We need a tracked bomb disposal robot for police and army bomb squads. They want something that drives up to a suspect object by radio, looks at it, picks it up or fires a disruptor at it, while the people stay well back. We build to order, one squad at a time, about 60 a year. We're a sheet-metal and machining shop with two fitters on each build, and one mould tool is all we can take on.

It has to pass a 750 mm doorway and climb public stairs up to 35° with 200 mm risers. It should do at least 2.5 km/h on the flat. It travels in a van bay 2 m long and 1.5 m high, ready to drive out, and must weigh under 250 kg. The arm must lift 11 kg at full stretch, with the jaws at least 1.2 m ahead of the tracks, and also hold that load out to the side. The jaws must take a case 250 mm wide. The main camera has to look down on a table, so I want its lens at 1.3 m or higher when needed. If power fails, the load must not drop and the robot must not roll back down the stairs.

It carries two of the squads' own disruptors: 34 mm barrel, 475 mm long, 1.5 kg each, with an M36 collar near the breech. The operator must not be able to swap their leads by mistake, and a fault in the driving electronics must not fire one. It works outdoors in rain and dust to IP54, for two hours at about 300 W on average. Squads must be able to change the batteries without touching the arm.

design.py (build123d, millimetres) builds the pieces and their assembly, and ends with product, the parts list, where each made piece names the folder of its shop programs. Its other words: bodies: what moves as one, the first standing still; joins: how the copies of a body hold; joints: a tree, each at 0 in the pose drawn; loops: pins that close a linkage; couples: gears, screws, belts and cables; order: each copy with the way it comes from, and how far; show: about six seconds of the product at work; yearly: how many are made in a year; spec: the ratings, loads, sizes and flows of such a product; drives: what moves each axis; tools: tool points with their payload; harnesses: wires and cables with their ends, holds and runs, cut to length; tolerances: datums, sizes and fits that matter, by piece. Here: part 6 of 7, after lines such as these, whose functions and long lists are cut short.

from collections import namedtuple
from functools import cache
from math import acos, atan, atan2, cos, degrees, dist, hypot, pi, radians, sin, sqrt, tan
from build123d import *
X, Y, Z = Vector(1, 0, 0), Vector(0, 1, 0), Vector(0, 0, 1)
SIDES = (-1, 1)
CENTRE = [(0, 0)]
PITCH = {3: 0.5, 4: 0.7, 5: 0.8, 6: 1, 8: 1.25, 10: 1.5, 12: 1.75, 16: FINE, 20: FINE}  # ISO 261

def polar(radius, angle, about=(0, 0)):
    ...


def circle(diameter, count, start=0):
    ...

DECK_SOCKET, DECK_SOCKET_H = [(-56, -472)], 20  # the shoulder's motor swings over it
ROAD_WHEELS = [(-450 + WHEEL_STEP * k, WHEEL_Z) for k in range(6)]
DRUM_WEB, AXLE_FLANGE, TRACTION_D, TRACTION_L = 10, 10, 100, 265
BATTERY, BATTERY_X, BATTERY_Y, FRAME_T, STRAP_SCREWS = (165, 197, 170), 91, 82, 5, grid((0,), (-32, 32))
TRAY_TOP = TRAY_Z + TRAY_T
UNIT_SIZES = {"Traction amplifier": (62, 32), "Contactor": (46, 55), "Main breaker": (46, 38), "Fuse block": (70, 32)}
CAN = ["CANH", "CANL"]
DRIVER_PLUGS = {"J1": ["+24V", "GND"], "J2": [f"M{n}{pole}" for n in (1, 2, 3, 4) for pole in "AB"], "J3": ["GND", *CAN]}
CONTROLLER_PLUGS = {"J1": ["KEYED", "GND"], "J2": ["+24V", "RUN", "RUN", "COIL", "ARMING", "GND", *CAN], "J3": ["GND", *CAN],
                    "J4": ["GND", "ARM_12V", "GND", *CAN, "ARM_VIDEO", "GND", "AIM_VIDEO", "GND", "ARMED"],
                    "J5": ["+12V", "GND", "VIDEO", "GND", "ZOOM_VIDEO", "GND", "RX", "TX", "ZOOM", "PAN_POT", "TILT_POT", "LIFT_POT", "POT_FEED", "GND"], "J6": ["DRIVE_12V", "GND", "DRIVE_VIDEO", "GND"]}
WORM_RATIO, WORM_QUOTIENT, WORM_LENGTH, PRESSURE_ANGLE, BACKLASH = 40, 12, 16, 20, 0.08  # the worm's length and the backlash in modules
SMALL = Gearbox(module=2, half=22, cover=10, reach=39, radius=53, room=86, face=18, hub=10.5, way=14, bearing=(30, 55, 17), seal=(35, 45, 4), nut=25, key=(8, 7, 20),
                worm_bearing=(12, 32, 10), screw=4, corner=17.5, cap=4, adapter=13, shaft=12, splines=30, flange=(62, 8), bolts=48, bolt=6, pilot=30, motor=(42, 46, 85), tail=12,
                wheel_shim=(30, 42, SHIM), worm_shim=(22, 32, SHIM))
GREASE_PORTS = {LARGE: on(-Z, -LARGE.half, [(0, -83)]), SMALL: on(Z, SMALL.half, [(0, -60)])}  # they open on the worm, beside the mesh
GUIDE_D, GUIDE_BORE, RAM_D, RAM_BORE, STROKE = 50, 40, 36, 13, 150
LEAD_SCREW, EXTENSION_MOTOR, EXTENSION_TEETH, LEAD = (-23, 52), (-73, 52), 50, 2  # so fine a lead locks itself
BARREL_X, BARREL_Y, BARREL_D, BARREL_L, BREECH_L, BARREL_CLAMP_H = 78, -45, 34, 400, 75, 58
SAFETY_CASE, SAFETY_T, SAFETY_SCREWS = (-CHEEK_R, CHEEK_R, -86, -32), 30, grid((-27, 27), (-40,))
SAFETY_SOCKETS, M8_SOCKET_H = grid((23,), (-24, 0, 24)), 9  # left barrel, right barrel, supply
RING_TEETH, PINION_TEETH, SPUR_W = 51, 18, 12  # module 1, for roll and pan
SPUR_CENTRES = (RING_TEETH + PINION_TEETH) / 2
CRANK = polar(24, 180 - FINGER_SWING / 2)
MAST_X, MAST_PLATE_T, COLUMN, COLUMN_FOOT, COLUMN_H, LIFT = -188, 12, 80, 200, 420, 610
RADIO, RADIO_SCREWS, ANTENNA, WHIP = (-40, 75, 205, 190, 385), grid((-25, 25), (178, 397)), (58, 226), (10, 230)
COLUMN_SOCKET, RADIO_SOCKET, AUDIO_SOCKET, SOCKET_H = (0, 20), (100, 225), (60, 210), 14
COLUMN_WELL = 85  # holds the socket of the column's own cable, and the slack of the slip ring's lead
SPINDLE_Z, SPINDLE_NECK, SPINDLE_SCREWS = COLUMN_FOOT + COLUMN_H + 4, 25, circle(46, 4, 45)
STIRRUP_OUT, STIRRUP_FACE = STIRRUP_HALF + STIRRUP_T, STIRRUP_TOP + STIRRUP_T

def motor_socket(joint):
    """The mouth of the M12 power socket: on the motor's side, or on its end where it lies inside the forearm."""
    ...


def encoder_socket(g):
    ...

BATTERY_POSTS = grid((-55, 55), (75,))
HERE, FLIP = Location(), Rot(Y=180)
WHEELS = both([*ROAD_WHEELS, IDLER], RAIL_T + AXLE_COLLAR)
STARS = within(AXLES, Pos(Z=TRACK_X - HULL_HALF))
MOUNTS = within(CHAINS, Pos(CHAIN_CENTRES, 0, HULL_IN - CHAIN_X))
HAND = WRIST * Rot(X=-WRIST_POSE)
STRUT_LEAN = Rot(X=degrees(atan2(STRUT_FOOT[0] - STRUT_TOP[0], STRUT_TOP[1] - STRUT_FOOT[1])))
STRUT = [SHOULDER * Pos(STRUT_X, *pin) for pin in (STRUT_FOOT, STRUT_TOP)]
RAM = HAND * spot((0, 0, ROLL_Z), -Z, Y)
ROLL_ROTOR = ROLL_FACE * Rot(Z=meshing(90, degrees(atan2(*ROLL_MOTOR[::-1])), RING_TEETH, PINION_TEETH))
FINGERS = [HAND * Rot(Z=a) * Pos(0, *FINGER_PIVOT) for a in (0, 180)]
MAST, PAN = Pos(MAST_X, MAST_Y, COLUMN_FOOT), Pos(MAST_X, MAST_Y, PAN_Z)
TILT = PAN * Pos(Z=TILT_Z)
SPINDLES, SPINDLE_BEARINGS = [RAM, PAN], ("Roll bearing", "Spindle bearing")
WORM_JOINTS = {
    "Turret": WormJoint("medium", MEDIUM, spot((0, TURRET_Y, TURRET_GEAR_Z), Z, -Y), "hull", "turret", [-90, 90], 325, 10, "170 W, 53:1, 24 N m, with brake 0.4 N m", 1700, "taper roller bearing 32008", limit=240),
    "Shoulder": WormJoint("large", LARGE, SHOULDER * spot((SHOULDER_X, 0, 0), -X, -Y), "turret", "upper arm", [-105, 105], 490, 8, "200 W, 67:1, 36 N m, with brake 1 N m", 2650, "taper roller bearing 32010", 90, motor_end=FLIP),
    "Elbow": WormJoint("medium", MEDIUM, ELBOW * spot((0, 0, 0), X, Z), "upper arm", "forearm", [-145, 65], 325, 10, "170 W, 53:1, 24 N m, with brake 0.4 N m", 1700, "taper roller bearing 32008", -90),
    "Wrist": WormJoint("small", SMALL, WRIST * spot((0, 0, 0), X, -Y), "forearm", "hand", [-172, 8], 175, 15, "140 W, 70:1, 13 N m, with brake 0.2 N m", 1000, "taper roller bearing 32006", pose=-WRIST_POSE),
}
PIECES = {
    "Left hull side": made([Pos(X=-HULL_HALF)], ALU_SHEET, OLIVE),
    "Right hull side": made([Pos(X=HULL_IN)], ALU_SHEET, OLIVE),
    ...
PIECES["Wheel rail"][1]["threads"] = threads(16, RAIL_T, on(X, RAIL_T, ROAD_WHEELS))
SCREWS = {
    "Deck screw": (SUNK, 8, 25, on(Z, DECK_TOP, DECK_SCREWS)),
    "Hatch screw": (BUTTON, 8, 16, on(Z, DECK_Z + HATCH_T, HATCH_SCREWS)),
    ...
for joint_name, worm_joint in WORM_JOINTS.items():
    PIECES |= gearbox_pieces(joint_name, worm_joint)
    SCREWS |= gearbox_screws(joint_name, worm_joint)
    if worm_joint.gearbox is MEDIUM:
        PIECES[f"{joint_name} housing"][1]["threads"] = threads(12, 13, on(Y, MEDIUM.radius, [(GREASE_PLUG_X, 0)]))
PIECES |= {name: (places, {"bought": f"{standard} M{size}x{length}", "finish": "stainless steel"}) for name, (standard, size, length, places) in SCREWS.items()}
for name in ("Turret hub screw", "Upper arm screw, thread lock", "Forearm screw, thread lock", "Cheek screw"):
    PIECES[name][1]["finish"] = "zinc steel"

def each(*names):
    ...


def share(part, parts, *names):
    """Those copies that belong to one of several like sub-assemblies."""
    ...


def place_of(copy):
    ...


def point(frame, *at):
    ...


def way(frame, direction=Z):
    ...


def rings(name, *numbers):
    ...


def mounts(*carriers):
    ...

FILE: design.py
def of_gearbox(name, *kinds):
    return each(*(f"{name} {kind}" for kind in kinds))


SIDE_NAMES, GASKETS = ("left", "right"), each("Front gasket", "Hatch gasket", "Rear gasket")
FLANGE_DOWELS = {"Shoulder": "Upper arm dowel", "Elbow": "Forearm dowel", "Wrist": "Cheek dowel"}
WHEEL_NAMES = [f"{side} {wheel}" for side in SIDE_NAMES for wheel in (*(f"road wheel {k + 1}" for k in range(len(ROAD_WHEELS))), "idler")]

bodies = {
    "hull": [],
    "turret": each("Slewing bearing inner ring", "Turret hub", "Turret plate", "Turret grommet", "Turret hub screw", "Turret plate screw", "Strut post", "Strut pin", "Strut pin screw", "Strut post screw", "Shoulder foot screw", "Shoulder grease screw") + mounts("Turret plate"),
    "upper arm": each("Upper arm", "Upper arm dowel", "Upper arm doubler", "Elbow dowel", "Upper arm plug", "Upper arm screw, thread lock", "Upper arm grommet", "Elbow neck", "Neck screw, thread lock", "Elbow foot screw", "Strut stud", "Strut circlip", "Connector box",
                      "Connector box screw", "Elbow guard", "Arm socket", "Arm socket screw", "Arm plug") + share(0, 3, "Access cover", "Access screw") + ["Grease plug-2", "Cable gland-2"] + mounts("Upper arm"),
    "forearm": each("Forearm", "Forearm dowel", "Forearm doubler", "Wrist grease screw", "Forearm plug", "Forearm screw, thread lock", "Forearm grommet", "Wrist tail screw, thread lock", "Wrist side screw, thread lock", "Dome bracket", "Dome bracket screw", "Dome set screw", "Arm camera", "Arm camera window")
    + share(1, 3, "Access cover", "Access screw") + share(2, 3, "Access cover", "Access screw") + mounts("Forearm", "Dome bracket"),
    "hand": each("Drive cheek", "Idle cheek", "Cheek dowel", "Cheek screw", "Wrist bridge", "Front bridge screw", "Rear bridge screw", "Gear case screw", "Extension head", "Upper clamp", "Lower clamp",
                 "Tube clamp screw", "Tube set screw", "Guide tube", "Guide bush", "Screw case", "Screw case lid", "Case screw", "Case lid screw", "Hand grommet", "Lead screw bush", "Ram wiper", "Slot gasket", "Case vent",
                 "Extension gearmotor", "Extension motor screw", "Barrel bracket", "Barrel clamp", "Barrel clamp screw", "Disruptor barrel", "Muzzle cover", "Pull strap", "Aiming camera",
                 "Aiming camera screw", "Accessory safety unit", "Safety unit screw", "Collar screw", "Recoil collar", "Recoil buffer", "Conduit bracket", "Conduit screw", "Conduit", "Conduit nut") + mounts("Extension head", "Upper clamp", "Screw case"),
    "extension screw": ["Lead screw-1", "Lead screw key-1", "Lead screw shim-1", "Extension gear-1"],
    "extension rotor": ["Extension gearmotor shaft-1", "Extension gear-2"],
    "ram": each("Extension ram", "Guide ring", "Ram lug", "Ram lug screw", "Lead nut", "Roll shim"),
    "gripper": each("Roll housing", "Roll lip seal", "Pinion bush", "Roll plate", "Roll plate screw", "Roll gearmotor", "Roll motor screw", "Gripper case", "Gripper case screw", "Gripper drain screw", "Gripper palm", "Gripper gearmotor",
                    "Gripper motor screw", "Finger pin", "Finger nut"),
    "roll rotor": ["Roll gearmotor shaft-1", "Pinion-1"],
    "gripper spindle": ["Gripper spindle-1"],
    "crosshead": ["Crosshead-1"],
    **{f"finger {k + 1}": share(k, 2, "Finger link", "Jaw", "Jaw pad", "Crank pin", "Link screw") for k in range(2)},
    "strut cylinder": ["Gas strut cylinder-1"],
    "strut rod": ["Gas strut rod-1"],
    "mast middle": ["Mast middle stage-1"],
    "mast top": each("Mast top stage", "Pan spindle", "Spindle screw"),
    "pan head": each("Pan housing", "Pan lid", "Pan lid screw", "Pan gearmotor", "Pan motor screw", "Tilt gearmotor", "Tilt motor screw", "Tilt pivot", "Head socket", "Head socket screw"),
    "pan rotor": ["Pan gearmotor shaft-1", "Pinion-2"],
    "camera": each("Camera stirrup", "Tilt bush", "Tilt washer", "Tilt hub", "Tilt hub screw", "Tilt gearmotor shaft", "Zoom camera", "Zoom camera window", "Head lamp", "Head lamp window", "Camera screw"),
    **{f"{side} handle": share(k, 2, "Handle bail", "Handle grip") for k, side in enumerate(SIDE_NAMES)},
    **{f"{side} drive wheel": share(k, 2, "Drive axle", "Axle key", "Axle washer", "Axle end screw", "Drive drum", "Drive star", "Drum screw", "Chain wheel", "Axle bearing inner ring", "Axle spacer", "Chain wheel spacer")
       for k, side in enumerate(SIDE_NAMES)},
    **{f"{side} traction rotor": share(k, 2, "Traction shaft", "Motor sprocket", "Sprocket set screw") for k, side in enumerate(SIDE_NAMES)},
    **{name: share(k, len(WHEELS), "Road wheel", "Wheel cap", "Wheel bearing outer ring") for k, name in enumerate(WHEEL_NAMES)},
}


def joint(name, parent, child, frame, limits=None, axis=Z, kind="hinge", **more):
    return {"name": name, "type": kind, "on": parent, "moves": child, "at": point(frame), "axis": way(frame, axis), **({"range": limits} if limits else {}), **more}


def drive(name, fixed, moving, rated, peak, speed, brake=False):
    return {"joint": name, "by": [fixed, moving], "rated": rated, "peak": peak, "speed": speed, "brake": brake}

joints = [
    *(joint(name.lower(), j.on, j.moves, j.place, j.range) for name, j in WORM_JOINTS.items()),
    joint("extension", "hand", "ram", RAM, [0, STROKE], kind="slide"),
    joint("wrist roll", "ram", "gripper", RAM),
    joint("grip", "gripper", "crosshead", place_of("Crosshead-1"), [0, 2 * CRANK[1]], -Z, "slide"),
    joint("mast lift", "hull", "mast top", MAST, [0, LIFT], kind="slide"),
    joint("camera pan", "mast top", "pan head", PAN, [-180, 180]),
    joint("camera tilt", "pan head", "camera", TILT, [-90, 90], X),
    joint("extension screw", "hand", "extension screw", place_of("Extension gear-1")),
    joint("extension rotor", "hand", "extension rotor", place_of("Extension gear-2")),
    joint("roll rotor", "gripper", "roll rotor", ROLL_ROTOR),
    joint("gripper spindle", "gripper", "gripper spindle", place_of("Gripper spindle-1")),
    *(joint(f"finger {k + 1}", "gripper", f"finger {k + 1}", frame, axis=X) for k, frame in enumerate(FINGERS)),
    joint("strut swing", "turret", "strut cylinder", STRUT[0], axis=X),
    joint("strut stroke", "strut cylinder", "strut rod", STRUT[1] * STRUT_LEAN, [-22, 138], kind="slide"),
    joint("mast middle", "hull", "mast middle", MAST, [0, LIFT / 2], kind="slide"),
    joint("pan rotor", "pan head", "pan rotor", PAN * Pos(X=SPUR_CENTRES)),
    *(joint(name, "hull", name, frame) for name, frame in zip(WHEEL_NAMES, WHEELS)),
]
loops = [
    {"between": ["strut rod", "upper arm"], "at": point(STRUT[1]), "axis": list(X)},
    *({"type": "slot", "between": ["crosshead", f"finger {k + 1}"], "at": point(frame, 0, *CRANK), "axis": list(X), "along": way(frame, Y)} for k, frame in enumerate(FINGERS)),
]
couples = [
    {"follows": "extension screw", "drive": "extension", "ratio": 360 / LEAD, "between": ["Lead screw-1", "Lead nut-1"], "unit": True},
    {"follows": "extension rotor", "drive": "extension screw", "ratio": -1, "between": ["Extension gear-2", "Extension gear-1"]},
    {"follows": "roll rotor", "drive": "wrist roll", "ratio": -RING_TEETH / PINION_TEETH, "between": ["Pinion-1", "Spindle gear-1"]},
    {"follows": "gripper spindle", "drive": "grip", "ratio": 360 / PITCH[10], "between": ["Gripper spindle-1", "Crosshead-1"]},
    {"follows": "mast middle", "drive": "mast lift", "ratio": 0.5, "between": ["Mast middle stage-1", "Mast top stage-1"], "unit": True},
    {"follows": "pan rotor", "drive": "camera pan", "ratio": RING_TEETH / PINION_TEETH, "between": ["Pinion-2", "Spindle gear-2"]},
]
drives = [
    *(drive(name.lower(), f"{name} gearmotor-1", f"{name} gearmotor shaft-1", min(j.rated, j.limit), min(round(1.3 * j.rated), j.limit), j.speed, "brake" in j.motor) for name, j in WORM_JOINTS.items()),  # peak: the drivers' current limit
    drive("extension", "Extension gearmotor-1", "Extension gearmotor shaft-1", 500, 1000, 10),
    drive("wrist roll", "Roll gearmotor-1", "Roll gearmotor shaft-1", 25, 40, 48),
    drive("grip", "Gripper gearmotor-1", "Gripper spindle-1", 3400, 4500, 1.7),  # 230 N at each pad
    drive("mast lift", "Mast column-1", "Mast top stage-1", 200, 400, 25),
    drive("camera pan", "Pan gearmotor-1", "Pan gearmotor shaft-1", 3, 8, 30),
    drive("camera tilt", "Tilt gearmotor-1", "Tilt gearmotor shaft-1", 3, 4, 20),
]
joins = [
    *([side, other, "weld"] for side in each("Left hull side", "Right hull side") for other in each("Hull tub", "Hull rim")),  # MIG fillets: inside along the tub, outside along the rim
    *([part, "Hull tub-1", "weld"] for part in each("Hull rim", "Battery frame", "Mast doubler")),
    *([gasket, "Hull rim-1", "glue"] for gasket in GASKETS),
    *([pad_copy, "Battery strap-1", "glue"] for pad_copy in each("Battery pad")),
    *([liner, "Battery frame-1", "glue"] for liner in each("Battery liner")),
    *([f"Track-{n}", f"Track carcass-{n}", "overmould"] for n in (1, 2)),
    ["Deck seal-1", "Front deck-1", "press"],
    ["Elbow neck-1", "Upper arm-1", "glue"],  # epoxy fills the play round the tenon
    *([f"{tube} doubler-1", f"{tube}-1", "glue"] for tube in ("Upper arm", "Forearm")),
    *([dowel, "Elbow neck-1", "press"] for dowel in each("Elbow dowel")),
    ["Elbow guard-1", "Elbow housing-1", "glue"],
    ["Turret grommet-1", "Turret plate-1", "press"],
    ["Strut circlip-1", "Strut stud-1", "snap"],
    *([dowel, f"{name} output shaft-1", "press"] for name, dowels in FLANGE_DOWELS.items() for dowel in each(dowels)),
    *([f"{tube} plug-1", f"{tube}-1", "press"] for tube in ("Upper arm", "Forearm")),
    ["Guide bush-1", "Guide tube-1", "press"],
    ["Ram wiper-1", "Guide bush-1", "press"],
    ["Slot gasket-1", "Screw case-1", "glue"],
    ["Roll lip seal-1", "Roll housing-1", "press"],
    ["Pinion bush-1", "Roll housing-1", "press"],
    ["Tilt hub-1", "Tilt gearmotor shaft-1", "glue"],  # retaining compound fills the play at its flat
    ["Tilt bush-1", "Camera stirrup-1", "press"],
    ["Guide ring-1", "Extension ram-1", "snap"],
    *(["Guide tube-1", clamp, "clamp"] for clamp in each("Upper clamp", "Lower clamp")),
    ["Lead screw bush-1", "Extension head-1", "press"],
    ["Lead screw bush-2", "Screw case-1", "press"],
    *([part, "Lead screw-1", "press"] for part in ("Lead screw key-1", "Extension gear-1")),
    *([gear, f"{motor} gearmotor shaft-1", "glue"] for gear, motor in (("Extension gear-2", "Extension"), ("Pinion-1", "Roll"), ("Pinion-2", "Pan"))),  # keyed, and held along the shaft by retaining compound
    ["Pull strap-1", "Muzzle cover-1", "glue"],
    *([f"{a}-{n}", f"{b}-{n}", how] for n in (1, 2) for a, b, how in (("Disruptor barrel", "Barrel clamp", "clamp"), ("Muzzle cover", "Disruptor barrel", "press"))),
    *([f"Jaw pad-{n}", f"Jaw-{n}", "glue"] for n in (1, 2)),
    *([f"Crank pin-{k + 1}", link, "press"] for k in range(2) for link in share(k, 2, "Finger link")),
]


def pressed(parts, host):
    """Keyed wheels and the road wheels' bearings have a transition fit."""
    return [[part, host, "press"] for part in parts]


for name, j in WORM_JOINTS.items():
    worm = f"{name.lower()} worm"
    bodies[j.on] += of_gearbox(name, "housing", "gear cover", "worm cap", "worm shim", "motor adapter", "bearing outer ring", "worm bearing outer ring", "lip seal", "encoder head", "gearmotor",
                               "cover screw", "cap screw", "motor screw", "head screw")
    bodies[j.moves] += of_gearbox(name, "output shaft", "ring nut", "worm wheel", "wheel shim", "key", "bearing inner ring", "encoder ring")
    bodies[worm] = of_gearbox(name, "worm", "coupling", "worm bearing inner ring", "gearmotor shaft")
    joints.append(joint(worm, j.on, worm, j.place * Pos(Y=-j.gearbox.centres), axis=X))
    couples.append({"follows": worm, "drive": name.lower(), "ratio": -WORM_RATIO, "between": [f"{name} worm-1", f"{name} worm wheel-1"]})
    joins += pressed(of_gearbox(name, "bearing inner ring", "worm wheel"), f"{name} output shaft-1") + [[f"{name} encoder ring-1", f"{name} ring nut-1", "glue"]]
    joins += pressed(of_gearbox(name, "worm bearing inner ring"), f"{name} worm-1") + [[f"{name} coupling-1", f"{name} worm-1", "glue"]]  # retaining compound
    for n in (1, 2):
        joins += pressed([f"{name} bearing outer ring-{n}", f"{name} lip seal-{n}"], f"{name} gear cover-{n}")

for k, (spindle, fixed, housing, turning) in enumerate((("Extension ram-1", "ram", "Roll housing-1", "gripper"), ("Pan spindle-1", "mast top", "Pan housing-1", "pan head"))):
    bodies[fixed] += each(f"{SPINDLE_BEARINGS[k]} inner ring") + share(k, 2, "Spindle key", "Spindle gear", "Spindle circlip", "Slip ring stator")
    bodies[turning] += each(f"{SPINDLE_BEARINGS[k]} outer ring") + share(k, 2, "Slip ring rotor")
    joins += pressed(each(f"{SPINDLE_BEARINGS[k]} inner ring") + share(k, 2, "Spindle gear"), spindle) + [[f"Slip ring stator-{k + 1}", spindle, "glue"]]
    joins += pressed(each(f"{SPINDLE_BEARINGS[k]} outer ring"), housing) + [[f"Spindle circlip-{k + 1}", spindle, "snap"]]

for k, side in enumerate(SIDE_NAMES):
    n, track, rotor = k + 1, f"{side} track", f"{side} traction rotor"
    joints += [joint(track, "hull", f"{side} drive wheel", STARS[k]), joint(rotor, "hull", rotor, MOUNTS[k]),
               joint(f"{side} handle", "hull", f"{side} handle", place_of(f"Handle bail-{n}"), [0, 180], -X, holds_by="hand")]
    couples.append({"follows": rotor, "drive": track, "between": [f"Motor sprocket-{n}", f"Chain wheel-{n}"], "belt": f"Chain-{n}"})
    drives.append(drive(track, f"Traction gearmotor-{n}", f"Traction shaft-{n}", 82, 120, 480, True))  # 37 A and 54 A; stairs of 40 degrees ask 80 N m
    joins += pressed(share(k, 2, "Axle bearing outer ring", "Axle lip seal"), f"Axle housing-{n}")
    joins += pressed(share(k, 2, "Axle bearing inner ring", "Axle key", "Chain wheel"), f"Drive axle-{n}")

for k, name in enumerate(WHEEL_NAMES):
    n, side = k + 1, 2 * k // len(WHEELS)
    couples.append({"follows": name, "drive": f"{SIDE_NAMES[side]} track", "between": [f"Road wheel-{n}", f"Drive star-{side + 1}"], "belt": f"Track-{side + 1}"})
    joins += pressed(share(k, len(WHEELS), "Wheel bearing outer ring", "Wheel cap"), f"Road wheel-{n}") + [[f"Wheel circlip-{n}", f"Stub axle-{n}", "snap"]]
    joins += pressed(share(k, len(WHEELS), "Wheel bearing inner ring"), f"Stub axle-{n}")


def put(parts, direction=None, travel=40, frame=HERE, **more):
    """One step: all copies of a piece, one copy, a group, or a list of copies."""
    parts = parts if isinstance(parts, list) else each(parts) if parts in PIECES else [parts]
    return [{"put": parts, **({"from": way(frame, direction), "travel": travel} if direction is not None else {}), **more}]


def fit(parts, travel=40, direction=Z):
    """Steps in which each copy comes along its own Z."""
    ways = {}
    for part in parts if isinstance(parts, list) else each(parts):
        ways.setdefault(tuple(round(c, 6) for c in way(place_of(part), direction)), []).append(part)
    return [{"put": some, "from": list(along), "travel": travel} for along, some in ways.items()]


def screw(name, part=0, parts=1, further=2):
    return fit(share(part, parts, name), SCREWS[name][2] + further)


def aside(name, *steps):
    return [{"group": name, "steps": sum(steps, [])}]


def shaft_steps(name):
    """A flange's dowels are pressed in first, while an anvil reaches its back."""
    shaft, group, way_in = f"{name} output shaft", f"{name.lower()} shaft", (Z, 3 * WORM_JOINTS[name].gearbox.side, WORM_JOINTS[name].place)
    return aside(group, put(shaft), fit(FLANGE_DOWELS[name], 20)) + put(f"@{group}", *way_in) if name in FLANGE_DOWELS else put(shaft, *way_in)


def gearbox_steps(name):
    g, frame, cap = WORM_JOINTS[name].gearbox, WORM_JOINTS[name].place, Vector(way(WORM_JOINTS[name].motor_end, X))
    step = lambda kind, direction, travel=2 * g.side, **more: put(f"{name} {kind}" if isinstance(kind, str) else kind, direction, travel, frame, **more)
    return aside(
        f"{name.lower()} gearbox", put(f"{name} housing"), step("gear cover-1", Z), screw(f"{name} cover screw", 0, 2), step("lip seal-1", Z), step(rings(f"{name} bearing", 1), -Z),
        shaft_steps(name), *(put(key, path=[way(place_of(key), X * g.key[1]), way(frame, -Z * 2 * g.side)]) for key in each(f"{name} key")), step("worm wheel", -Z), step("wheel shim", -Z),
        step(rings(f"{name} bearing", 2), -Z), step("gear cover-2", -Z), screw(f"{name} cover screw", 1, 2), step("lip seal-2", -Z), step("ring nut", -Z), step("encoder ring", -Z),
        step("encoder head", -Z), screw(f"{name} head screw"), step("worm", cap, 2 * g.reach + 12, lead=pi * g.axial_module, at=point(frame, 0, -g.centres, 0)),
        step(rings(f"{name} worm bearing", 1), -cap), step(rings(f"{name} worm bearing", 2), cap), step("worm shim", cap), step("worm cap", cap), screw(f"{name} cap screw"),
        step("coupling", -cap), step("motor adapter", -cap, 100), step(of_gearbox(name, "gearmotor", "gearmotor shaft"), -cap, 100), screw(f"{name} motor screw"),
        screw(f"{name} grease screw") if g in GREASE_PORTS else [])


def wheel_steps(k):
    return aside(WHEEL_NAMES[k], put(f"Road wheel-{k + 1}"), fit(rings("Wheel bearing", 2 * k + 1), 20, -Z), fit(rings("Wheel bearing", 2 * k + 2))) + put(f"@{WHEEL_NAMES[k]}", Z, 100, WHEELS[k])


def from_hatch(side):
    return [[-40 * side, 0, 0], [0, -150, 0], [0, 0, 200]]


def traction_steps(k):
    """The mount's screws are hung in its slots, and driven once the unit stands at the wall."""
    name, own = f"{SIDE_NAMES[k]} traction unit", lambda *names: share(k, 2, *names)
    return (aside(name, put(own("Motor mount")), fit(own("Motor mount washer"), 30), screw("Motor mount screw", k, 2), fit(own("Traction gearmotor", "Traction shaft"), 40, -Z),
                  screw("Traction screw", k, 2), fit(own("Motor sprocket")), screw("Sprocket set screw", k, 2))
            + put(f"@{name}", path=[[-32 * SIDES[k], 0, 0], [0, 0, 300]]))


def finger_steps(k):
    links = share(k, 2, "Finger link")
    return (aside(f"finger {k + 1}", put(f"Jaw-{k + 1}"), fit([f"Jaw pad-{k + 1}"], 10, -Y), fit(links[:1], 10, -X), fit(links[1:], 10, X), screw("Link screw", k, 2), fit([f"Crank pin-{k + 1}"]))
            + put(f"@finger {k + 1}", Y, 60, FINGERS[k]))


def spindle_steps(k, housing):
    own = lambda *names: share(k, 2, *names)
    return sum((
        fit(rings(SPINDLE_BEARINGS[k], 1), 60), put(housing, Z, 60, SPINDLES[k]), fit(rings(SPINDLE_BEARINGS[k], 2), 90), fit("Roll shim", 80) * (SPINDLES[k] is RAM),
        put(own("Spindle key"), path=[way(SPINDLES[k], X * 6), way(SPINDLES[k], Z * 80)]), fit(own("Spindle gear"), 80), fit(own("Spindle circlip"), 70)), [])


def slip_ring_step(k):
    return fit(share(k, 2, "Slip ring stator", "Slip ring rotor"), 90)


order = sum((
    # Hull and traction drives
    put("Hull tub"), fit("Battery frame", 260), fit("Mast doubler", 260), put("Left hull side", -X), put("Right hull side", X), put("Hull rim", Z), fit("Hull vent"), fit("Vent nut", 50),
    fit("Axle housing"), screw("Axle housing screw"), *(put(rings("Axle bearing", n), path=from_hatch(s)) for n, s in zip((1, 3), SIDES)), fit("Axle spacer"), fit(rings("Axle bearing", 2, 4)), fit("Axle lip seal"), fit("Drive axle", 80),
    *(put(ring, path=from_hatch(s)) for ring, s in zip(each("Chain wheel spacer"), SIDES)),
    fit("Axle key", 15, X), *(put(wheel, path=from_hatch(s)) for wheel, s in zip(each("Chain wheel"), SIDES)), fit("Axle washer", 20, -Z), screw("Axle end screw"),
    fit("Track hub"), screw("Hub screw", further=25),
    # Electronics
    fit("Rubber mount"), *(put(mounts(wall), path=[[-60 * s, 0, 0], [0, 0, 260]]) for wall, s in zip(("Left hull side", "Right hull side"), SIDES)),
    aside("board tray", put("Board tray"), fit("Board spacer"), fit(each("Joint driver board", "Controller board")), screw("Board screw"), fit(mounts("Board tray"))), put("@board tray", Z, 260),
    aside("power tray", put("Power tray"), fit(each("Traction amplifier", "Contactor", "Main breaker", "Fuse block")), screw("Switchgear screw, thread lock")), put("@power tray", Z, 260),
    screw("Tray screw"), fit("Tray keeper", 15), traction_steps(0), traction_steps(1), put("Chain", in_place="opened"),
    fit(GASKETS), fit("Battery liner", 260),
    # Running gear
    put("Wheel rail-1", -X), put("Wheel rail-2", X), screw("Rail screw"), put("Idler carrier-1", -X), put("Idler carrier-2", X), screw("Carrier screw"),
    fit("Jack block"), screw("Jack block screw"), fit("Jack nut", 10), screw("Jack screw"), fit("Beam post"), fit("Track beam", 50), screw("Beam screw"),
    screw("Beam post screw"), fit("Hub cap"), screw("Hub cap screw"), fit("Stub axle"), *(wheel_steps(k) for k in range(len(WHEELS))), fit("Wheel circlip"), fit("Wheel cap"),
    # The slack track is laid over the flanged wheels, then slid onto the inner drum; star and outer drum follow
    fit("Axle guard"), fit(each("Drive drum")[::2], 80, -Z), put("Track carcass", in_place="wound"), put("Track", in_place="wound"), fit("Drive star", 60), fit(each("Drive drum")[1::2]), screw("Drum screw"),
    *(put(share(k, 2, "Handle plate", "Handle bail", "Handle grip"), -Y) for k in range(2)), screw("Handle screw"), fit(["Cable gland-1"]),
    # Mast and head
    aside("mast", put(each("Mast column", "Mast middle stage", "Mast top stage")), put("Mast plate", -Y), screw("Column screw"), fit("Speaker"), fit("Microphone arm"), screw("Microphone screw"),
          fit("Microphone"), put("Radio box", Y), screw("Radio screw"),
          aside("pan spindle", put("Pan spindle"), slip_ring_step(1)), put("@pan spindle", Z), screw("Spindle screw"), spindle_steps(1, "Pan housing"),
          aside("pan drive", put(each("Pan gearmotor", "Pan gearmotor shaft")), fit(["Pinion-2"])), put("@pan drive", Z, 80), screw("Pan motor screw"),
          put(each("Tilt gearmotor", "Tilt gearmotor shaft"), Z, 70), screw("Tilt motor screw"), fit("Head socket"), screw("Head socket screw"), fit("Pan lid"), screw("Pan lid screw"),
          aside("camera", put("Camera stirrup"), fit("Tilt bush", 20, -Z), put(each("Zoom camera", "Zoom camera window"), Z), put(each("Head lamp", "Head lamp window"), Z), screw("Camera screw")),
          put("@camera", Z, 80), fit("Tilt washer"), fit("Tilt pivot"), fit("Tilt hub"), screw("Tilt hub screw")),
    put("@mast", Y), screw("Mast screw"), fit(each("Antenna stalk", "Antenna radome")), fit("Whip antenna"),
    # Front deck, turret and upper arm are built, wired and tested on a stand, and hoisted onto the hull
    aside("front deck", put("Front deck"), put("Camera post", Z), screw("Camera post screw"), fit("Drive camera nut"), put(each("Drive camera", "Drive camera window"), Z), fit(["Deck socket-1", *mounts("Front deck")]),
          put(rings("Slewing bearing", 1), -Z), screw("Slewing ring screw"), put("Turret hub", Z), fit("Deck seal"), gearbox_steps("Turret"), put("@turret gearbox", -Z), screw("Turret hub screw"),
          fit(["Grease plug-1"], 20), put("Turret stay", -Z, 100), screw("Turret foot screw"), screw("Stay screw"),
          aside("turret plate", put("Turret plate"), put("Strut post", Z), screw("Strut post screw"), fit(each("Turret grommet") + mounts("Turret plate"))), put("@turret plate", Z), screw("Turret plate screw"),
          gearbox_steps("Shoulder"), put("@shoulder gearbox", Z), screw("Shoulder foot screw"),
          aside("upper arm", put("Upper arm"), put("Upper arm doubler", -Z, 130)), put("@upper arm", -X, 12), screw("Upper arm screw, thread lock", further=55), fit("Upper arm plug", 8), fit(each("Upper arm grommet") + mounts("Upper arm"), 15),
          aside("elbow", gearbox_steps("Elbow"), put("@elbow gearbox"), aside("neck", put("Elbow neck"), fit("Elbow dowel")), put("@neck", -Z, 130), screw("Elbow foot screw"),
                fit(["Grease plug-2"]), fit("Connector box"), screw("Connector box screw"),
                fit(["Cable gland-2"]), put("Elbow guard", -Y)),
          put("@elbow", Z, 100), screw("Neck screw, thread lock"), fit("Arm socket"), screw("Arm socket screw"), fit("Strut stud")),
    put("@front deck", path=[[0, 0, 10], [0, -26, 0], [0, 0, 130]]), screw("Deck screw"),
    # Forearm and wrist
    aside("forearm", put("Forearm"), put("Forearm doubler", Y, 130)), put("@forearm", X), screw("Forearm screw, thread lock", further=45),
    gearbox_steps("Wrist"), put("@wrist gearbox", -Y, 150), screw("Wrist tail screw, thread lock"), screw("Wrist side screw, thread lock"), fit(each("Forearm grommet") + mounts("Forearm")),
    fit("Dome bracket"), screw("Dome bracket screw"), fit(mounts("Dome bracket")), put(each("Arm camera", "Arm camera window"), -X), screw("Dome set screw"), fit("Arm plug"),
    put("Drive cheek", X), screw("Cheek screw"), put("Idle cheek", -X, 20),
    # Hand
    aside("hand", put("Guide tube"), fit("Guide bush", 40, -Z), aside("ram", put("Extension ram"), fit("Guide ring")), put("@ram", Z, 340, HAND), fit("Ram wiper", 80, -Z),
          aside("screw case", put("Screw case"), fit("Slot gasket", 20, -Y)), put("@screw case", Y, 40, HAND), fit(["Lead screw bush-2"]), fit(each("Hand grommet", "Case vent") + mounts("Screw case"), 15),
          aside("lug", put("Ram lug"), fit("Lead nut")), put("@lug", Y, 70, HAND), screw("Ram lug screw"), fit("Lead screw", 240), fit("Lead screw shim", 50),
          aside("gear case", put("Extension head"), fit(["Lead screw bush-1"]), fit(each("Extension gearmotor", "Extension gearmotor shaft"), 40, -Z), screw("Extension motor screw"),
                fit(["Conduit bracket-1"]), screw("Conduit screw", 0, 2), fit(mounts("Extension head"))),
          put("@gear case", Z, 160, HAND), screw("Case screw", 0, 2), put("Lead screw key", path=[way(HAND, X * 4), way(HAND, Z * 40)]), fit(["Extension gear-1"]), fit(["Extension gear-2"]),
          aside("barrel bracket", put("Barrel bracket"), fit(["Conduit bracket-2"]), screw("Conduit screw", 1, 2)), put("@barrel bracket", -Z, 170, HAND), screw("Case screw", 1, 2),
          fit(each("Upper clamp", "Lower clamp"), 80, -Y), screw("Tube clamp screw"), screw("Tube set screw"), fit(mounts("Upper clamp"), 15), screw("Collar screw"), fit("Wrist bridge"), screw("Gear case screw"), fit("Conduit", 20, -X), fit("Conduit nut", 8),
          fit("Roll lip seal", 70), spindle_steps(0, "Roll housing"), fit("Pinion bush"), slip_ring_step(0),
          aside("roll drive", put("Roll plate"), fit(each("Roll gearmotor", "Roll gearmotor shaft"), 40, -Z), screw("Roll motor screw"), fit(["Pinion-1"])),
          put("@roll drive", -Z, 40, HAND), screw("Roll plate screw"), fit("Gripper case", 180, -Z),
          aside("palm", put("Gripper palm"), put(each("Gripper gearmotor", "Gripper spindle"), Z, 80, HAND), screw("Gripper motor screw"), fit("Crosshead", 50, -Z),
                finger_steps(0), finger_steps(1), fit("Finger pin", 65), fit("Finger nut", 15)),
          put("@palm", -Z, 110, HAND), screw("Gripper case screw"), screw("Gripper drain screw")),
    put("@hand", -Z, 30, HAND), screw("Front bridge screw"), screw("Rear bridge screw", further=30),
    *(aside(f"{side} barrel", put(f"Disruptor barrel-{k + 1}"), fit([f"Recoil buffer-{k + 1}"], BARREL_L, -Z), fit([f"Recoil collar-{k + 1}"], BARREL_L, -Z)) + put(f"@{side} barrel", X * SIDES[k])
      for k, side in enumerate(SIDE_NAMES)),
    fit("Barrel clamp", 40, X), screw("Barrel clamp screw"), fit("Accessory safety unit", 40, X), screw("Safety unit screw"),
    fit("Aiming camera", 20, -X), screw("Aiming camera screw"), fit("Muzzle cover", 50, -Z), fit("Pull strap", 40, -Y),
    # Batteries and covers, once the looms are in
    fit("Battery post", 260), screw("Battery post screw"), put("Battery", Z, 280),
    aside("battery strap", put("Battery strap"), fit("Battery pad", 20, -Z)), put("@battery strap", path=[[0, 0, 40], [0, 100, 0], [0, 0, 200]]), screw("Battery strap screw"),
    fit("Screw case lid", 15, Y), screw("Case lid screw"), fit("Forearm plug"), fit("Access cover", 15), screw("Access screw"),
    put(each("Gas strut cylinder", "Gas strut rod"), -X, 20, turn={"at": point(STRUT[1]), "axis": list(X), "angle": 20}), fit("Strut pin", 100, -Z), screw("Strut pin screw"), fit("Strut circlip"),
    aside("rear deck", put("Rear deck"), fit(each("Stop button", "Key switch", "Charge socket", "Arming key switch"), 50), fit("Switch nut", 50)), put("@rear deck", path=[[0, 0, 46], [0, -70, 0], [0, 0, 600]]), screw("Rear deck screw", further=45), fit("Battery hatch", 10), screw("Hatch screw"),
), [])

# ---- Wiring
# Rails
#   24 V, 55 A, and 80 A up a flight of stairs: two batteries in series, 100 A breaker, contactor, fuse block; 50 A to each traction amplifier, 20 A to driver boards 1 and 2, 4 A to board 3
#   24 V, 2 A: the breaker's fused tap, key switch, controller; from there through the stop button to the contactor's coil, and on through the arming key and a 1 A fuse to the safety unit
#   29 V, 4 A, from a charger outside: charge socket, the breaker's fused tap, batteries
#   12 V, 2 A, from the controller: radio and mast; arm and drive camera have a fuse each. 3.3 V on each board: logic and potentiometers
# Drivers and inputs. A driver board has two outputs fused at 12 A and two at 2.5 A, and is held to 16 A in all
#   Traction motors, their brakes and encoders: an amplifier each, on the motors' own leads
#   Turret, shoulder, the four joints' brakes, extension: driver board 1. Elbow, wrist, roll, gripper: board 2. All by the arm looms, with their encoders on the CAN bus
#   Lift, lamp, pan, tilt: board 3, by the mast loom; the potentiometers have a return of their own to the controller. Roll, gripper and lamp take two ways of the slip ring for each lead
#   CAN: 250 kbit/s on a screened pair, terminated at the controller and in the gripper's motor; the stubs to amplifiers and driver boards are about 1 m
#   Cameras: coax to the controller's video switch and line driver, and on to the radio, which also serves speaker and microphone
#   Stop button: in series with the contactor's coil and the controller's watchdog output; it takes the supply from every drive
#   Disruptors: the safety unit sits beside them on the hand. Each has a short screened pair with plugs of its own, which lies in no loom and crosses no joint
# Where a loom passes the turret's bush, the hand's grommet, the hole in the ram or a gland, it is potted inside adhesive-lined shrink tube.
def pairs(*names):
    return [name + pole for name in names for pole in "+-"]


def video(*names):
    return [f"{name}{net}" for name in names for net in ("VIDEO", "SCREEN")]


def end(copy, by, at, out, nets, frame=HERE, **more):
    """A wire end, in the copy's own coordinates, and its nets from pin 1 on."""
    frame = place_of(copy) * frame
    return {"on": copy, "by": by, "at": point(frame, *at), "out": way(frame, out), "row": way(frame, Y if abs(out.X) else X), **more}, nets, nets


def plug(board, reference, nets=None):
    own = (CONTROLLER_PLUGS if board is None else DRIVER_PLUGS)[reference]
    return {"board": f"Joint driver board-{board}" if board else "Controller board-1", "ref": reference, "fitted_in_place": True, "keyed": "length of its branch"}, nets or own, own


def deck_plugs(out, mate):
    """The two inline pairs at the battery hatch's front edge, where deck and arm part from the hull."""
    return {name: ({"by": by, "at": [x, -52, 225], "out": list(out), "row": list(X), "mates": f"{mate}.{name}", "after": "Deck screw-1", "fitted_in_place": True, **contacts}, nets, nets)
            for name, by, x, nets, contacts in (("power", "Mini-Fit 2x8", 55, BOARD_1 + BOARD_2, {"amps": 13}), ("signal", "Micro-Fit 2x7", 115, ARM_SIGNALS + DRIVE_NETS, {}))}  # Mini-Fit Plus HCS contacts


def tie(carrier, number=0, bundle=8):
    mount = mounts(carrier)[number]
    return {"tie": mount, "at": point(place_of(mount), 0, 0, 5.3 + bundle / 2), "along": way(place_of(mount), X)}


def fork(at, along, frame=HERE):
    return {"at": point(frame, *at), "along": way(frame, along)}


def gland(number):
    return {"by": f"Cable gland-{number}", **fork((0, 0, 15), Z, place_of(f"Cable gland-{number}"))}


def run(start, length, *rest, frame=HERE, **more):
    return {"via": [start, length, *(point(frame, *p) for p in rest[:-1]), rest[-1]], **more}


def harness(name, after, wire, ends, runs, holds=None, screened=True, **others):
    """Each net goes from end to end in their order. wire: size and amps; others: those of a net or a pair. Bus and video are screened, unless a metal case is their screen."""
    pins, wires, cables = {}, [], {}
    for label, (_, nets, own) in ends.items():
        for k, shared in enumerate(nets):
            for net in shared.split("/"):
                pins.setdefault(net, []).append((label, str(k + 1), own[k]))
    for net, stops in pins.items():
        size, amps = others.get(net.strip("+-"), wire)
        colour = "red" if "+" in net else "black" if net[-1] == "-" or "GND" in net else "screen" if screened and "SCREEN" in net else {"CANH": "yellow", "CANL": "green"}.get(net, "white")
        cable = screened and next((cable for cable in SCREENED if net in cable), None)
        for (a, a_pin, here), (b, b_pin, there) in zip(stops, stops[1:]):
            label = here if here == there else f"{here}>{there}"
            if cable:
                cables.setdefault((cable, a, b), {"kind": cable[0], "d": cable[1], "from": a, "to": b, "cores": []})["cores"].append([label, a_pin, b_pin, colour, 0.05])
            else:
                wires.append([label, f"{a}.{a_pin}", f"{b}.{b_pin}", f"{size} {colour}", amps])
    return {"name": name, "after": after, "ends": {label: e[0] for label, e in ends.items()}, "holds": holds or {}, "runs": runs, "wires": wires, "cables": list(cables.values())}


def link(name, after, wire, a, b, length, *points, others=None, **more):
    return harness(name, after, wire, {"a": a, "b": b}, [run("a", length, *points, "b", **more)], **others or {})


def terminal(copy, at, nets, pitch=8):
    return end(copy, "ferrule", (*at, UNIT_SIZES[copy.rpartition("-")[0]][1]), Z, nets, pitch=pitch)


def battery_lug(number, post, net):
    return end(f"Battery-{number}", "ring M6", (*BATTERY_POSTS[post], BATTERY[2] + 3), Y, [net], row=list(Z))


def cups(copy, level, nets):
    """The solder cups of a round socket."""
    places = circle(12, 12) + circle(6, 6) + CENTRE if len(nets) > 8 else circle(6, 7) + CENTRE
    return end(copy, "solder", (0, 0, level), -Z, nets, pins={str(k + 1): point(place_of(copy), *at, level) for k, at in enumerate(places[:len(nets)])})


def encoder(name, **more):
    """Between the wrist's housing and its cheek a plug has no room: there the wires are soldered and potted."""
    g = WORM_JOINTS[name].gearbox
    by, how = ("solder", {"pitch": 2}) if g is SMALL else ("M8 5", {"fitted_in_place": True})
    return end(f"{name} encoder head-1", by, (), Z, BUS, encoder_socket(g), **how, **more)


def motor(name):
    joint = WORM_JOINTS[name]
    return end(f"{name} gearmotor-1", "M12 power 4", (), Z, pairs(name.upper()) + pairs("BRAKE") * ("brake" in joint.motor), motor_socket(joint), fitted_in_place=True)


def safety_socket(number, by, nets, **more):
    return end("Accessory safety unit-1", by, (*SAFETY_SOCKETS[number], SAFETY_CASE[2] - M8_SOCKET_H), -Z, nets, **more)


def firing_lead(k, runs, holds=None):
    """The unit's sockets have three pins and four, and don't take each other's plug. Neither lead reaches the other breech: the right one is too short, the left one is tied beside its own."""
    ends = {"unit": safety_socket(k, ("M8 3", "M8 4")[k], FIRING), "breech": end(f"Disruptor barrel-{k + 1}", "M8 3", (0, 0, BREECH_L + M8_SOCKET_H), Z, FIRING)}
    return harness(f"{SIDE_NAMES[k].title()} firing lead", "Pull strap-1", SIGNAL, ends, runs, holds)


SUPPLY, BUS, FIRING, POT = ["+24V", "GND"], ["CAN_SCREEN", "+12V", "GND", *CAN], pairs("FIRE") + ["FIRE_SCREEN"], ["POT_FEED", "POT_RETURN"]  # the bus is pinned to CiA 303
CAN_PAIR = [BUS[0], *CAN]
SCREENED = [("2x0.14 screened twisted pair PTFE", 2.6, *CAN_PAIR), ("2x0.25 screened twisted pair", 3.2, *FIRING), *(("coax 75 ohm", 1.8, *video(name)) for name in ("", "ARM_", "AIM_", "ZOOM_", "DRIVE_"))]
TRACTION_NETS = pairs("MOTOR", "BRAKE", "ENCODER") + ["A", "B"]
BOARD_1, BOARD_2 = pairs("TURRET", "SHOULDER", "BRAKE", "EXTENSION"), pairs("ELBOW", "WRIST", "ROLL", "GRIP")
ARM_SIGNALS, DRIVE_NETS = BUS + video("ARM_", "AIM_") + ["ARMED"], ["DRIVE+12V", "DRIVE_GND"] + video("DRIVE_")
GRIPPER_NETS = pairs("ROLL", "GRIP") + BUS
ELBOW_NETS = pairs("WRIST", "BRAKE", "EXTENSION", "ROLL", "GRIP") + BUS + ["ARM_VIDEO", "ARM_SCREEN/AIM_SCREEN", "AIM_VIDEO", "ARMED"]
CAMERA_SUPPLY = BUS[1:3]
CAMERA_NETS = CAMERA_SUPPLY + video("ZOOM_") + ["ZOOM"] + pairs("LAMP")
HEAD_NETS = CAMERA_NETS + pairs("PAN", "TILT") + ["PAN_POT", "TILT_POT"] + POT
MAIN, FEEDER, SIGNAL, LIGHT_WIRE, FINE_WIRE = ("16 mm2 silicone", 55), ("10 mm2 silicone", 37), ("AWG22 PTFE", 1.7), ("AWG24 PTFE", 0.6), ("AWG26 PTFE", 0.6)
ARM_WIRES = {**{name: ("1.5 mm2 PTFE", amps) for name, amps in (("TURRET", 8.3), ("SHOULDER", 9.8), ("ELBOW", 8.3), ("WRIST", 6.9))},
             **dict.fromkeys(("EXTENSION", "ROLL", "GRIP"), ("AWG22 PTFE", 2)), "BRAKE": ("AWG22 PTFE", 1.3)}
HULL_OPEN, BATTERIES_IN, DRESSED = "Chain-1", "Battery strap screw-1", {"dressed": True}

harnesses = [
    link("Battery link", BATTERIES_IN, MAIN, battery_lug(1, 1, "MIDDLE"), battery_lug(2, 0, "MIDDLE"), 111, (0, 205, 282), **DRESSED),
    link("Battery plus", BATTERIES_IN, MAIN, battery_lug(2, 1, "BATTERY+"), terminal("Main breaker-1", (0, -10), ["BATTERY+"]), 185, (135, 205, 275), (70, 230, 225), **DRESSED),
    link("Battery minus", BATTERIES_IN, MAIN, battery_lug(1, 0, "GND"), terminal("Fuse block-1", (-24, -6), ["GND"]), 183, (-138, 205, 275), (-82, 234, 220), **DRESSED),
    link("Breaker link", HULL_OPEN, MAIN, terminal("Main breaker-1", (6, 16), ["MAIN+"]), terminal("Contactor-1", (-6, 16), ["MAIN+"]), 110, (64, 260, 192), (35, 260, 216), **DRESSED),
    link("Contactor link", HULL_OPEN, MAIN, terminal("Contactor-1", (14, -6), ["+24V"]), terminal("Fuse block-1", (14, -6), ["+24V"]), 112, (-6, 238, 215), (-34, 238, 190), **DRESSED),
    link("Right traction supply", HULL_OPEN, FEEDER, terminal("Fuse block-1", (-18, 22), SUPPLY), terminal("Traction amplifier-1", (0, 0), SUPPLY), 102, (-95, 255, 200), **DRESSED),
    link("Left traction supply", HULL_OPEN, FEEDER, terminal("Fuse block-1", (12, 24), SUPPLY), terminal("Traction amplifier-2", (-10, 0), SUPPLY), 224,
         (-25, 277, 203), (70, 280, 204), (105, 255, 202), **DRESSED),
    link("Left traction lead", HULL_OPEN, SIGNAL, end("Traction gearmotor-1", "lead", (0, 0, -TRACTION_L), -Z, TRACTION_NETS), terminal("Traction amplifier-2", (0, 22), TRACTION_NETS, 7.5), 154,
         (156, 334, 175), (152, 306, 200), (126, 270, 218), others={"MOTOR": FEEDER}, **DRESSED),
    link("Right traction lead", HULL_OPEN, SIGNAL, end("Traction gearmotor-2", "lead", (0, 0, -TRACTION_L), -Z, TRACTION_NETS), terminal("Traction amplifier-1", (0, 22), TRACTION_NETS, 7.5), 163,
         (-152, 298, 277), (-150, 268, 245), (-126, 266, 205), others={"MOTOR": FEEDER}, **DRESSED),
    harness("Driver supply", HULL_OPEN, ("2.5 mm2 PTFE", 16),
            {"fuses": end("Fuse block-1", "ferrule", (0, -34, 20), -Y, pairs("ARM", "HAND", "MAST"), pitch=5), **{name: plug(k + 1, "J1", pairs(name.upper())) for k, name in enumerate(("arm", "hand", "mast"))}},
            [run("fuses", 163, (-70, 191, 143), (-165, 193, 141), "w1", **DRESSED), run("w1", 250, "w2", cover="ties", **DRESSED), run("w2", 112, "w3", **DRESSED), run("w3", 110, "w4", **DRESSED),
             run("w2", 103, (-172, -135, 188), "mast", **DRESSED), run("w3", 93, (-172, -245, 188), "hand", **DRESSED), run("w4", 94, (-172, -355, 188), "arm", **DRESSED)],
            {f"w{k + 1}": tie("Left hull side", k) for k in range(4)}, MAST=("2.5 mm2 PTFE", 3)),
    harness("Control loom", HULL_OPEN, SIGNAL,
            {"inlet": plug(None, "J1"), "control": plug(None, "J2", ["+24V", "RUN", "COIL+", "COIL-", "ARMING", *CAN_PAIR]), "left": terminal("Traction amplifier-2", (0, -26), CAN_PAIR, 5),
             "tap": terminal("Main breaker-1", (12, -28), ["TAP+"]), "coil": terminal("Contactor-1", (0, -28), pairs("COIL"), 5), "minus": terminal("Fuse block-1", (0, -28), ["GND"]),
             "right": terminal("Traction amplifier-1", (0, -26), CAN_PAIR, 5), "key": end("Key switch-1", "ferrule", (0, 0, -45), -Z, ["TAP+", "KEYED"], pitch=8),
             "stop": end("Stop button-1", "ferrule", (0, 0, -45), -Z, ["+24V", "RUN"], pitch=8), "charge": end("Charge socket-1", "ferrule", (0, 0, -25), -Z, ["TAP+", "GND"], pitch=8),
             "arming": end("Arming key switch-1", "ferrule", (0, 0, -45), -Z, ["RUN", "ARMING"], pitch=8)},
            [run("inlet", 105, (166, -145, 178), "w1", **DRESSED), run("control", 150, (170, -170, 190), "w1", **DRESSED), run("w1", 250, "w2", cover="ties", **DRESSED), run("w2", 240, "w3", **DRESSED),
             run("w2", 90, (178, 192, 170), "y1", **DRESSED), run("y1", 60, "left", **DRESSED), run("y1", 50, "y2", **DRESSED), run("y2", 54, "tap", **DRESSED), run("y2", 60, "y3", **DRESSED),
             run("y3", 44, "coil", **DRESSED), run("y3", 60, "y4", **DRESSED), run("y4", 60, "minus", **DRESSED), run("y4", 131, (-95, 200, 205), "right", **DRESSED),
             run("w3", 82, "w4", **DRESSED), run("w4", 149, (160, 505, 170), (100, 497, 205), "y5", cover="sleeve", **DRESSED), run("y5", 85, "key"), run("y5", 100, "stop"), run("y5", 120, "charge"),
             run("y5", 215, "arming")],
            {**{f"w{k + 1}": tie("Right hull side", k, 6) for k in range(4)}, **{f"y{k + 1}": fork((x, 198, 208), X) for k, x in enumerate((150, 100, 40, -20))}, "y5": fork((85, 492, 240), Z)},
            **dict.fromkeys(("TAP", "GND"), ("AWG20 PTFE", 4))),
    harness("Driver bus", HULL_OPEN, FINE_WIRE, {"control": plug(None, "J3"), "mast": plug(3, "J3"), "hand": plug(2, "J3"), "arm": plug(1, "J3")},
            [run("control", 120, (2, -140, 168), "mast", cover="twisted"), run("mast", 150, (-33, -220, 175), "hand", cover="twisted"), run("hand", 150, (-33, -330, 175), "arm", cover="twisted")], screened=False),
    harness("Tray loom", HULL_OPEN, LIGHT_WIRE,
            {"arm": plug(1, "J2", BOARD_1), "hand": plug(2, "J2", BOARD_2), "control": plug(None, "J4", ARM_SIGNALS), "camera": plug(None, "J6", DRIVE_NETS), **deck_plugs(-Z, "Lower arm loom")},
            [run("arm", 193, (-85, -320, 195), (-20, -285, 185), "y1", **DRESSED), run("hand", 187, (-85, -228, 195), (-20, -268, 188), "y1", **DRESSED),
             run("control", 195, (112, -245, 185), (20, -275, 165), "y1", **DRESSED), run("camera", 118, (50, -245, 172), (15, -268, 160), "y1", **DRESSED),
             run("y1", 45, "t1", cover="tape", **DRESSED), run("t1", 65, "t2", cover="tape", **DRESSED),
             run("t2", 170, (8, -75, 138), (50, -54, 160), "power", cover="sleeve"), run("t2", 220, (15, -85, 135), (100, -58, 150), "signal", cover="sleeve")],
            {"y1": fork((0, -235, TRAY_TOP + 10.3), Y), "t1": tie("Board tray", 0, 10), "t2": tie("Board tray", 1, 10)}, **ARM_WIRES),
    harness("Mast loom", "Mast screw-1", ("AWG22 PTFE", 1),
            {"driver": plug(3, "J2", pairs("LIFT", "LAMP", "PAN", "TILT")), "control": plug(None, "J5", CAMERA_SUPPLY + video("", "ZOOM_") + CONTROLLER_PLUGS["J5"][6:12] + POT),
             "column": end("Mast column-1", "M23 19", (COLUMN / 2 + SOCKET_H, *COLUMN_SOCKET), X, HEAD_NETS + pairs("LIFT") + ["LIFT_POT"]),
             "radio": end("Radio box-1", "M12 8", (RADIO[1] + SOCKET_H, *RADIO_SOCKET), X, CAMERA_SUPPLY + video("") + ["RX", "TX"])},
            [run("control", 306, (80, -200, 200), (0, -108, 205), "y1", **DRESSED), run("driver", 78, (-98, -107, 195), "y1", **DRESSED), run("y1", 136, (-165, -125, 260), "w1", cover="ties", **DRESSED),
             run("w1", 210, "w2", cover="ties", **DRESSED), run("w2", 210, "w3", cover="ties", **DRESSED), run("w3", 306, (-140, 400, 315), (-35, 480, 302), "gland", cover="sleeve", **DRESSED),
             run("gland", 45, "y2", cover="shrink"), run("y2", 195, (-12, 665, 275), (-10, 640, 225), "column", cover="shrink"), run("y2", 215, (-15, 690, 330), (-15, 712, 400), "radio", cover="shrink")],
            {**{f"w{k + 1}": tie("Left hull side", 4 + k) for k in range(3)}, "gland": gland(1), "y1": fork((-120, -107, 218), X), "y2": fork((-20, 620, 300), Y)}),
    harness("Audio lead", "Mast screw-1", FINE_WIRE,
            {"radio": end("Radio box-1", "M8 4", (AUDIO_SOCKET[0], COLUMN / 2 - M8_SOCKET_H, AUDIO_SOCKET[1]), -Y, pairs("SPEAKER", "MICROPHONE")),
             "speaker": end("Speaker-1", "lead", (0, 31, 6), Y, pairs("SPEAKER")), "microphone": end("Microphone-1", "lead", (44, 0, 16), X, pairs("MICROPHONE"))},
            [run("radio", 105, (56, -18, 230), (45, -4, 265), "column", frame=MAST, cover="sleeve"), run("column", 195, (50, -35, 385), (10, -50, 404), "speaker", frame=MAST, cover="sleeve"),
             run("column", 155, (70, -15, 342), (105, -55, 338), "microphone", frame=MAST, cover="sleeve")],
            {"column": {"by": "glue", "on": "Mast column-1", **fork((COLUMN / 2 + 2.5, 0, 295), Z, MAST)}}),

    link("Column lead", "Slip ring stator-2", LIGHT_WIRE, end("Mast top stage-1", "JST PHD 2x8", (0, 0, SPINDLE_Z - COLUMN_FOOT - COLUMN_WELL), Z, HEAD_NETS, fitted_in_place=True),
         end("Slip ring stator-2", "lead", (0, 0, -28), -Z, HEAD_NETS), 195, *((*polar(11, 120 * k), 6 * k - 86) for k in range(7)), (0, 0, -34), frame=PAN, others={"screened": False}, **DRESSED),  # coiled, to be plugged with the spindle held off
    harness("Pan head loom", "Tilt motor screw-1", LIGHT_WIRE,
            {"ring": end("Slip ring rotor-2", "lead", (0, 0, 2), Z, HEAD_NETS), "pan": end("Pan gearmotor-1", "solder", (0, 0, -34), -Z, pairs("PAN") + ["PAN_POT"] + POT, pitch=2),
             "tilt": end("Tilt gearmotor-1", "solder", (14.5, 0, -24), X, pairs("TILT") + ["TILT_POT"] + POT, pitch=2), "socket": cups("Head socket-1", -9, CAMERA_NETS)},
            [run("ring", 24, "y"), run("y", 53, (6, 0, 94), (20, 0, 101), "pan", frame=PAN, **DRESSED), run("y", 54, (-6, 0, 93), (-20, 0, 99), "tilt", frame=PAN, **DRESSED),
             run("y", 120, (-3, 18, 94), (-18, 37, 68), (-27, 30, 42), (-29, 25, 24), "socket", frame=PAN, **DRESSED)], {"y": fork((0, 0, 78), Z, PAN)}, screened=False),
    link("Camera cable", "Tilt hub screw-1", LIGHT_WIRE, end("Head socket-1", "M12 8", (0, 0, 10), Z, CAMERA_NETS), end("Zoom camera-1", "lead", (-39, 20, 20), -X, CAMERA_NETS), 275,
         (-165, 24, 40), (-165, 22, 130), frame=PAN, cover="braid"),
    link("Lamp cable", "Tilt hub screw-1", SIGNAL, end("Zoom camera-1", "M8 3", (0, 20, 100), Z, pairs("LAMP")), end("Head lamp-1", "lead", (0, 20, 100), Z, pairs("LAMP")), 150,
         (0, 20, STIRRUP_FACE + 170), frame=TILT, cover="braid"),
    link("Drive camera lead", "Neck screw, thread lock-1", LIGHT_WIRE, end("Deck socket-1", "M8 4", (-11 - M8_SOCKET_H, 0, DECK_SOCKET_H / 2), -X, DRIVE_NETS),
         end("Drive camera-1", "lead", (21, 0, 14), X, DRIVE_NETS), 138, (-124, -504, 388), (-138, -508, 420), (-146, -494, 456), cover="conduit 5", **DRESSED),
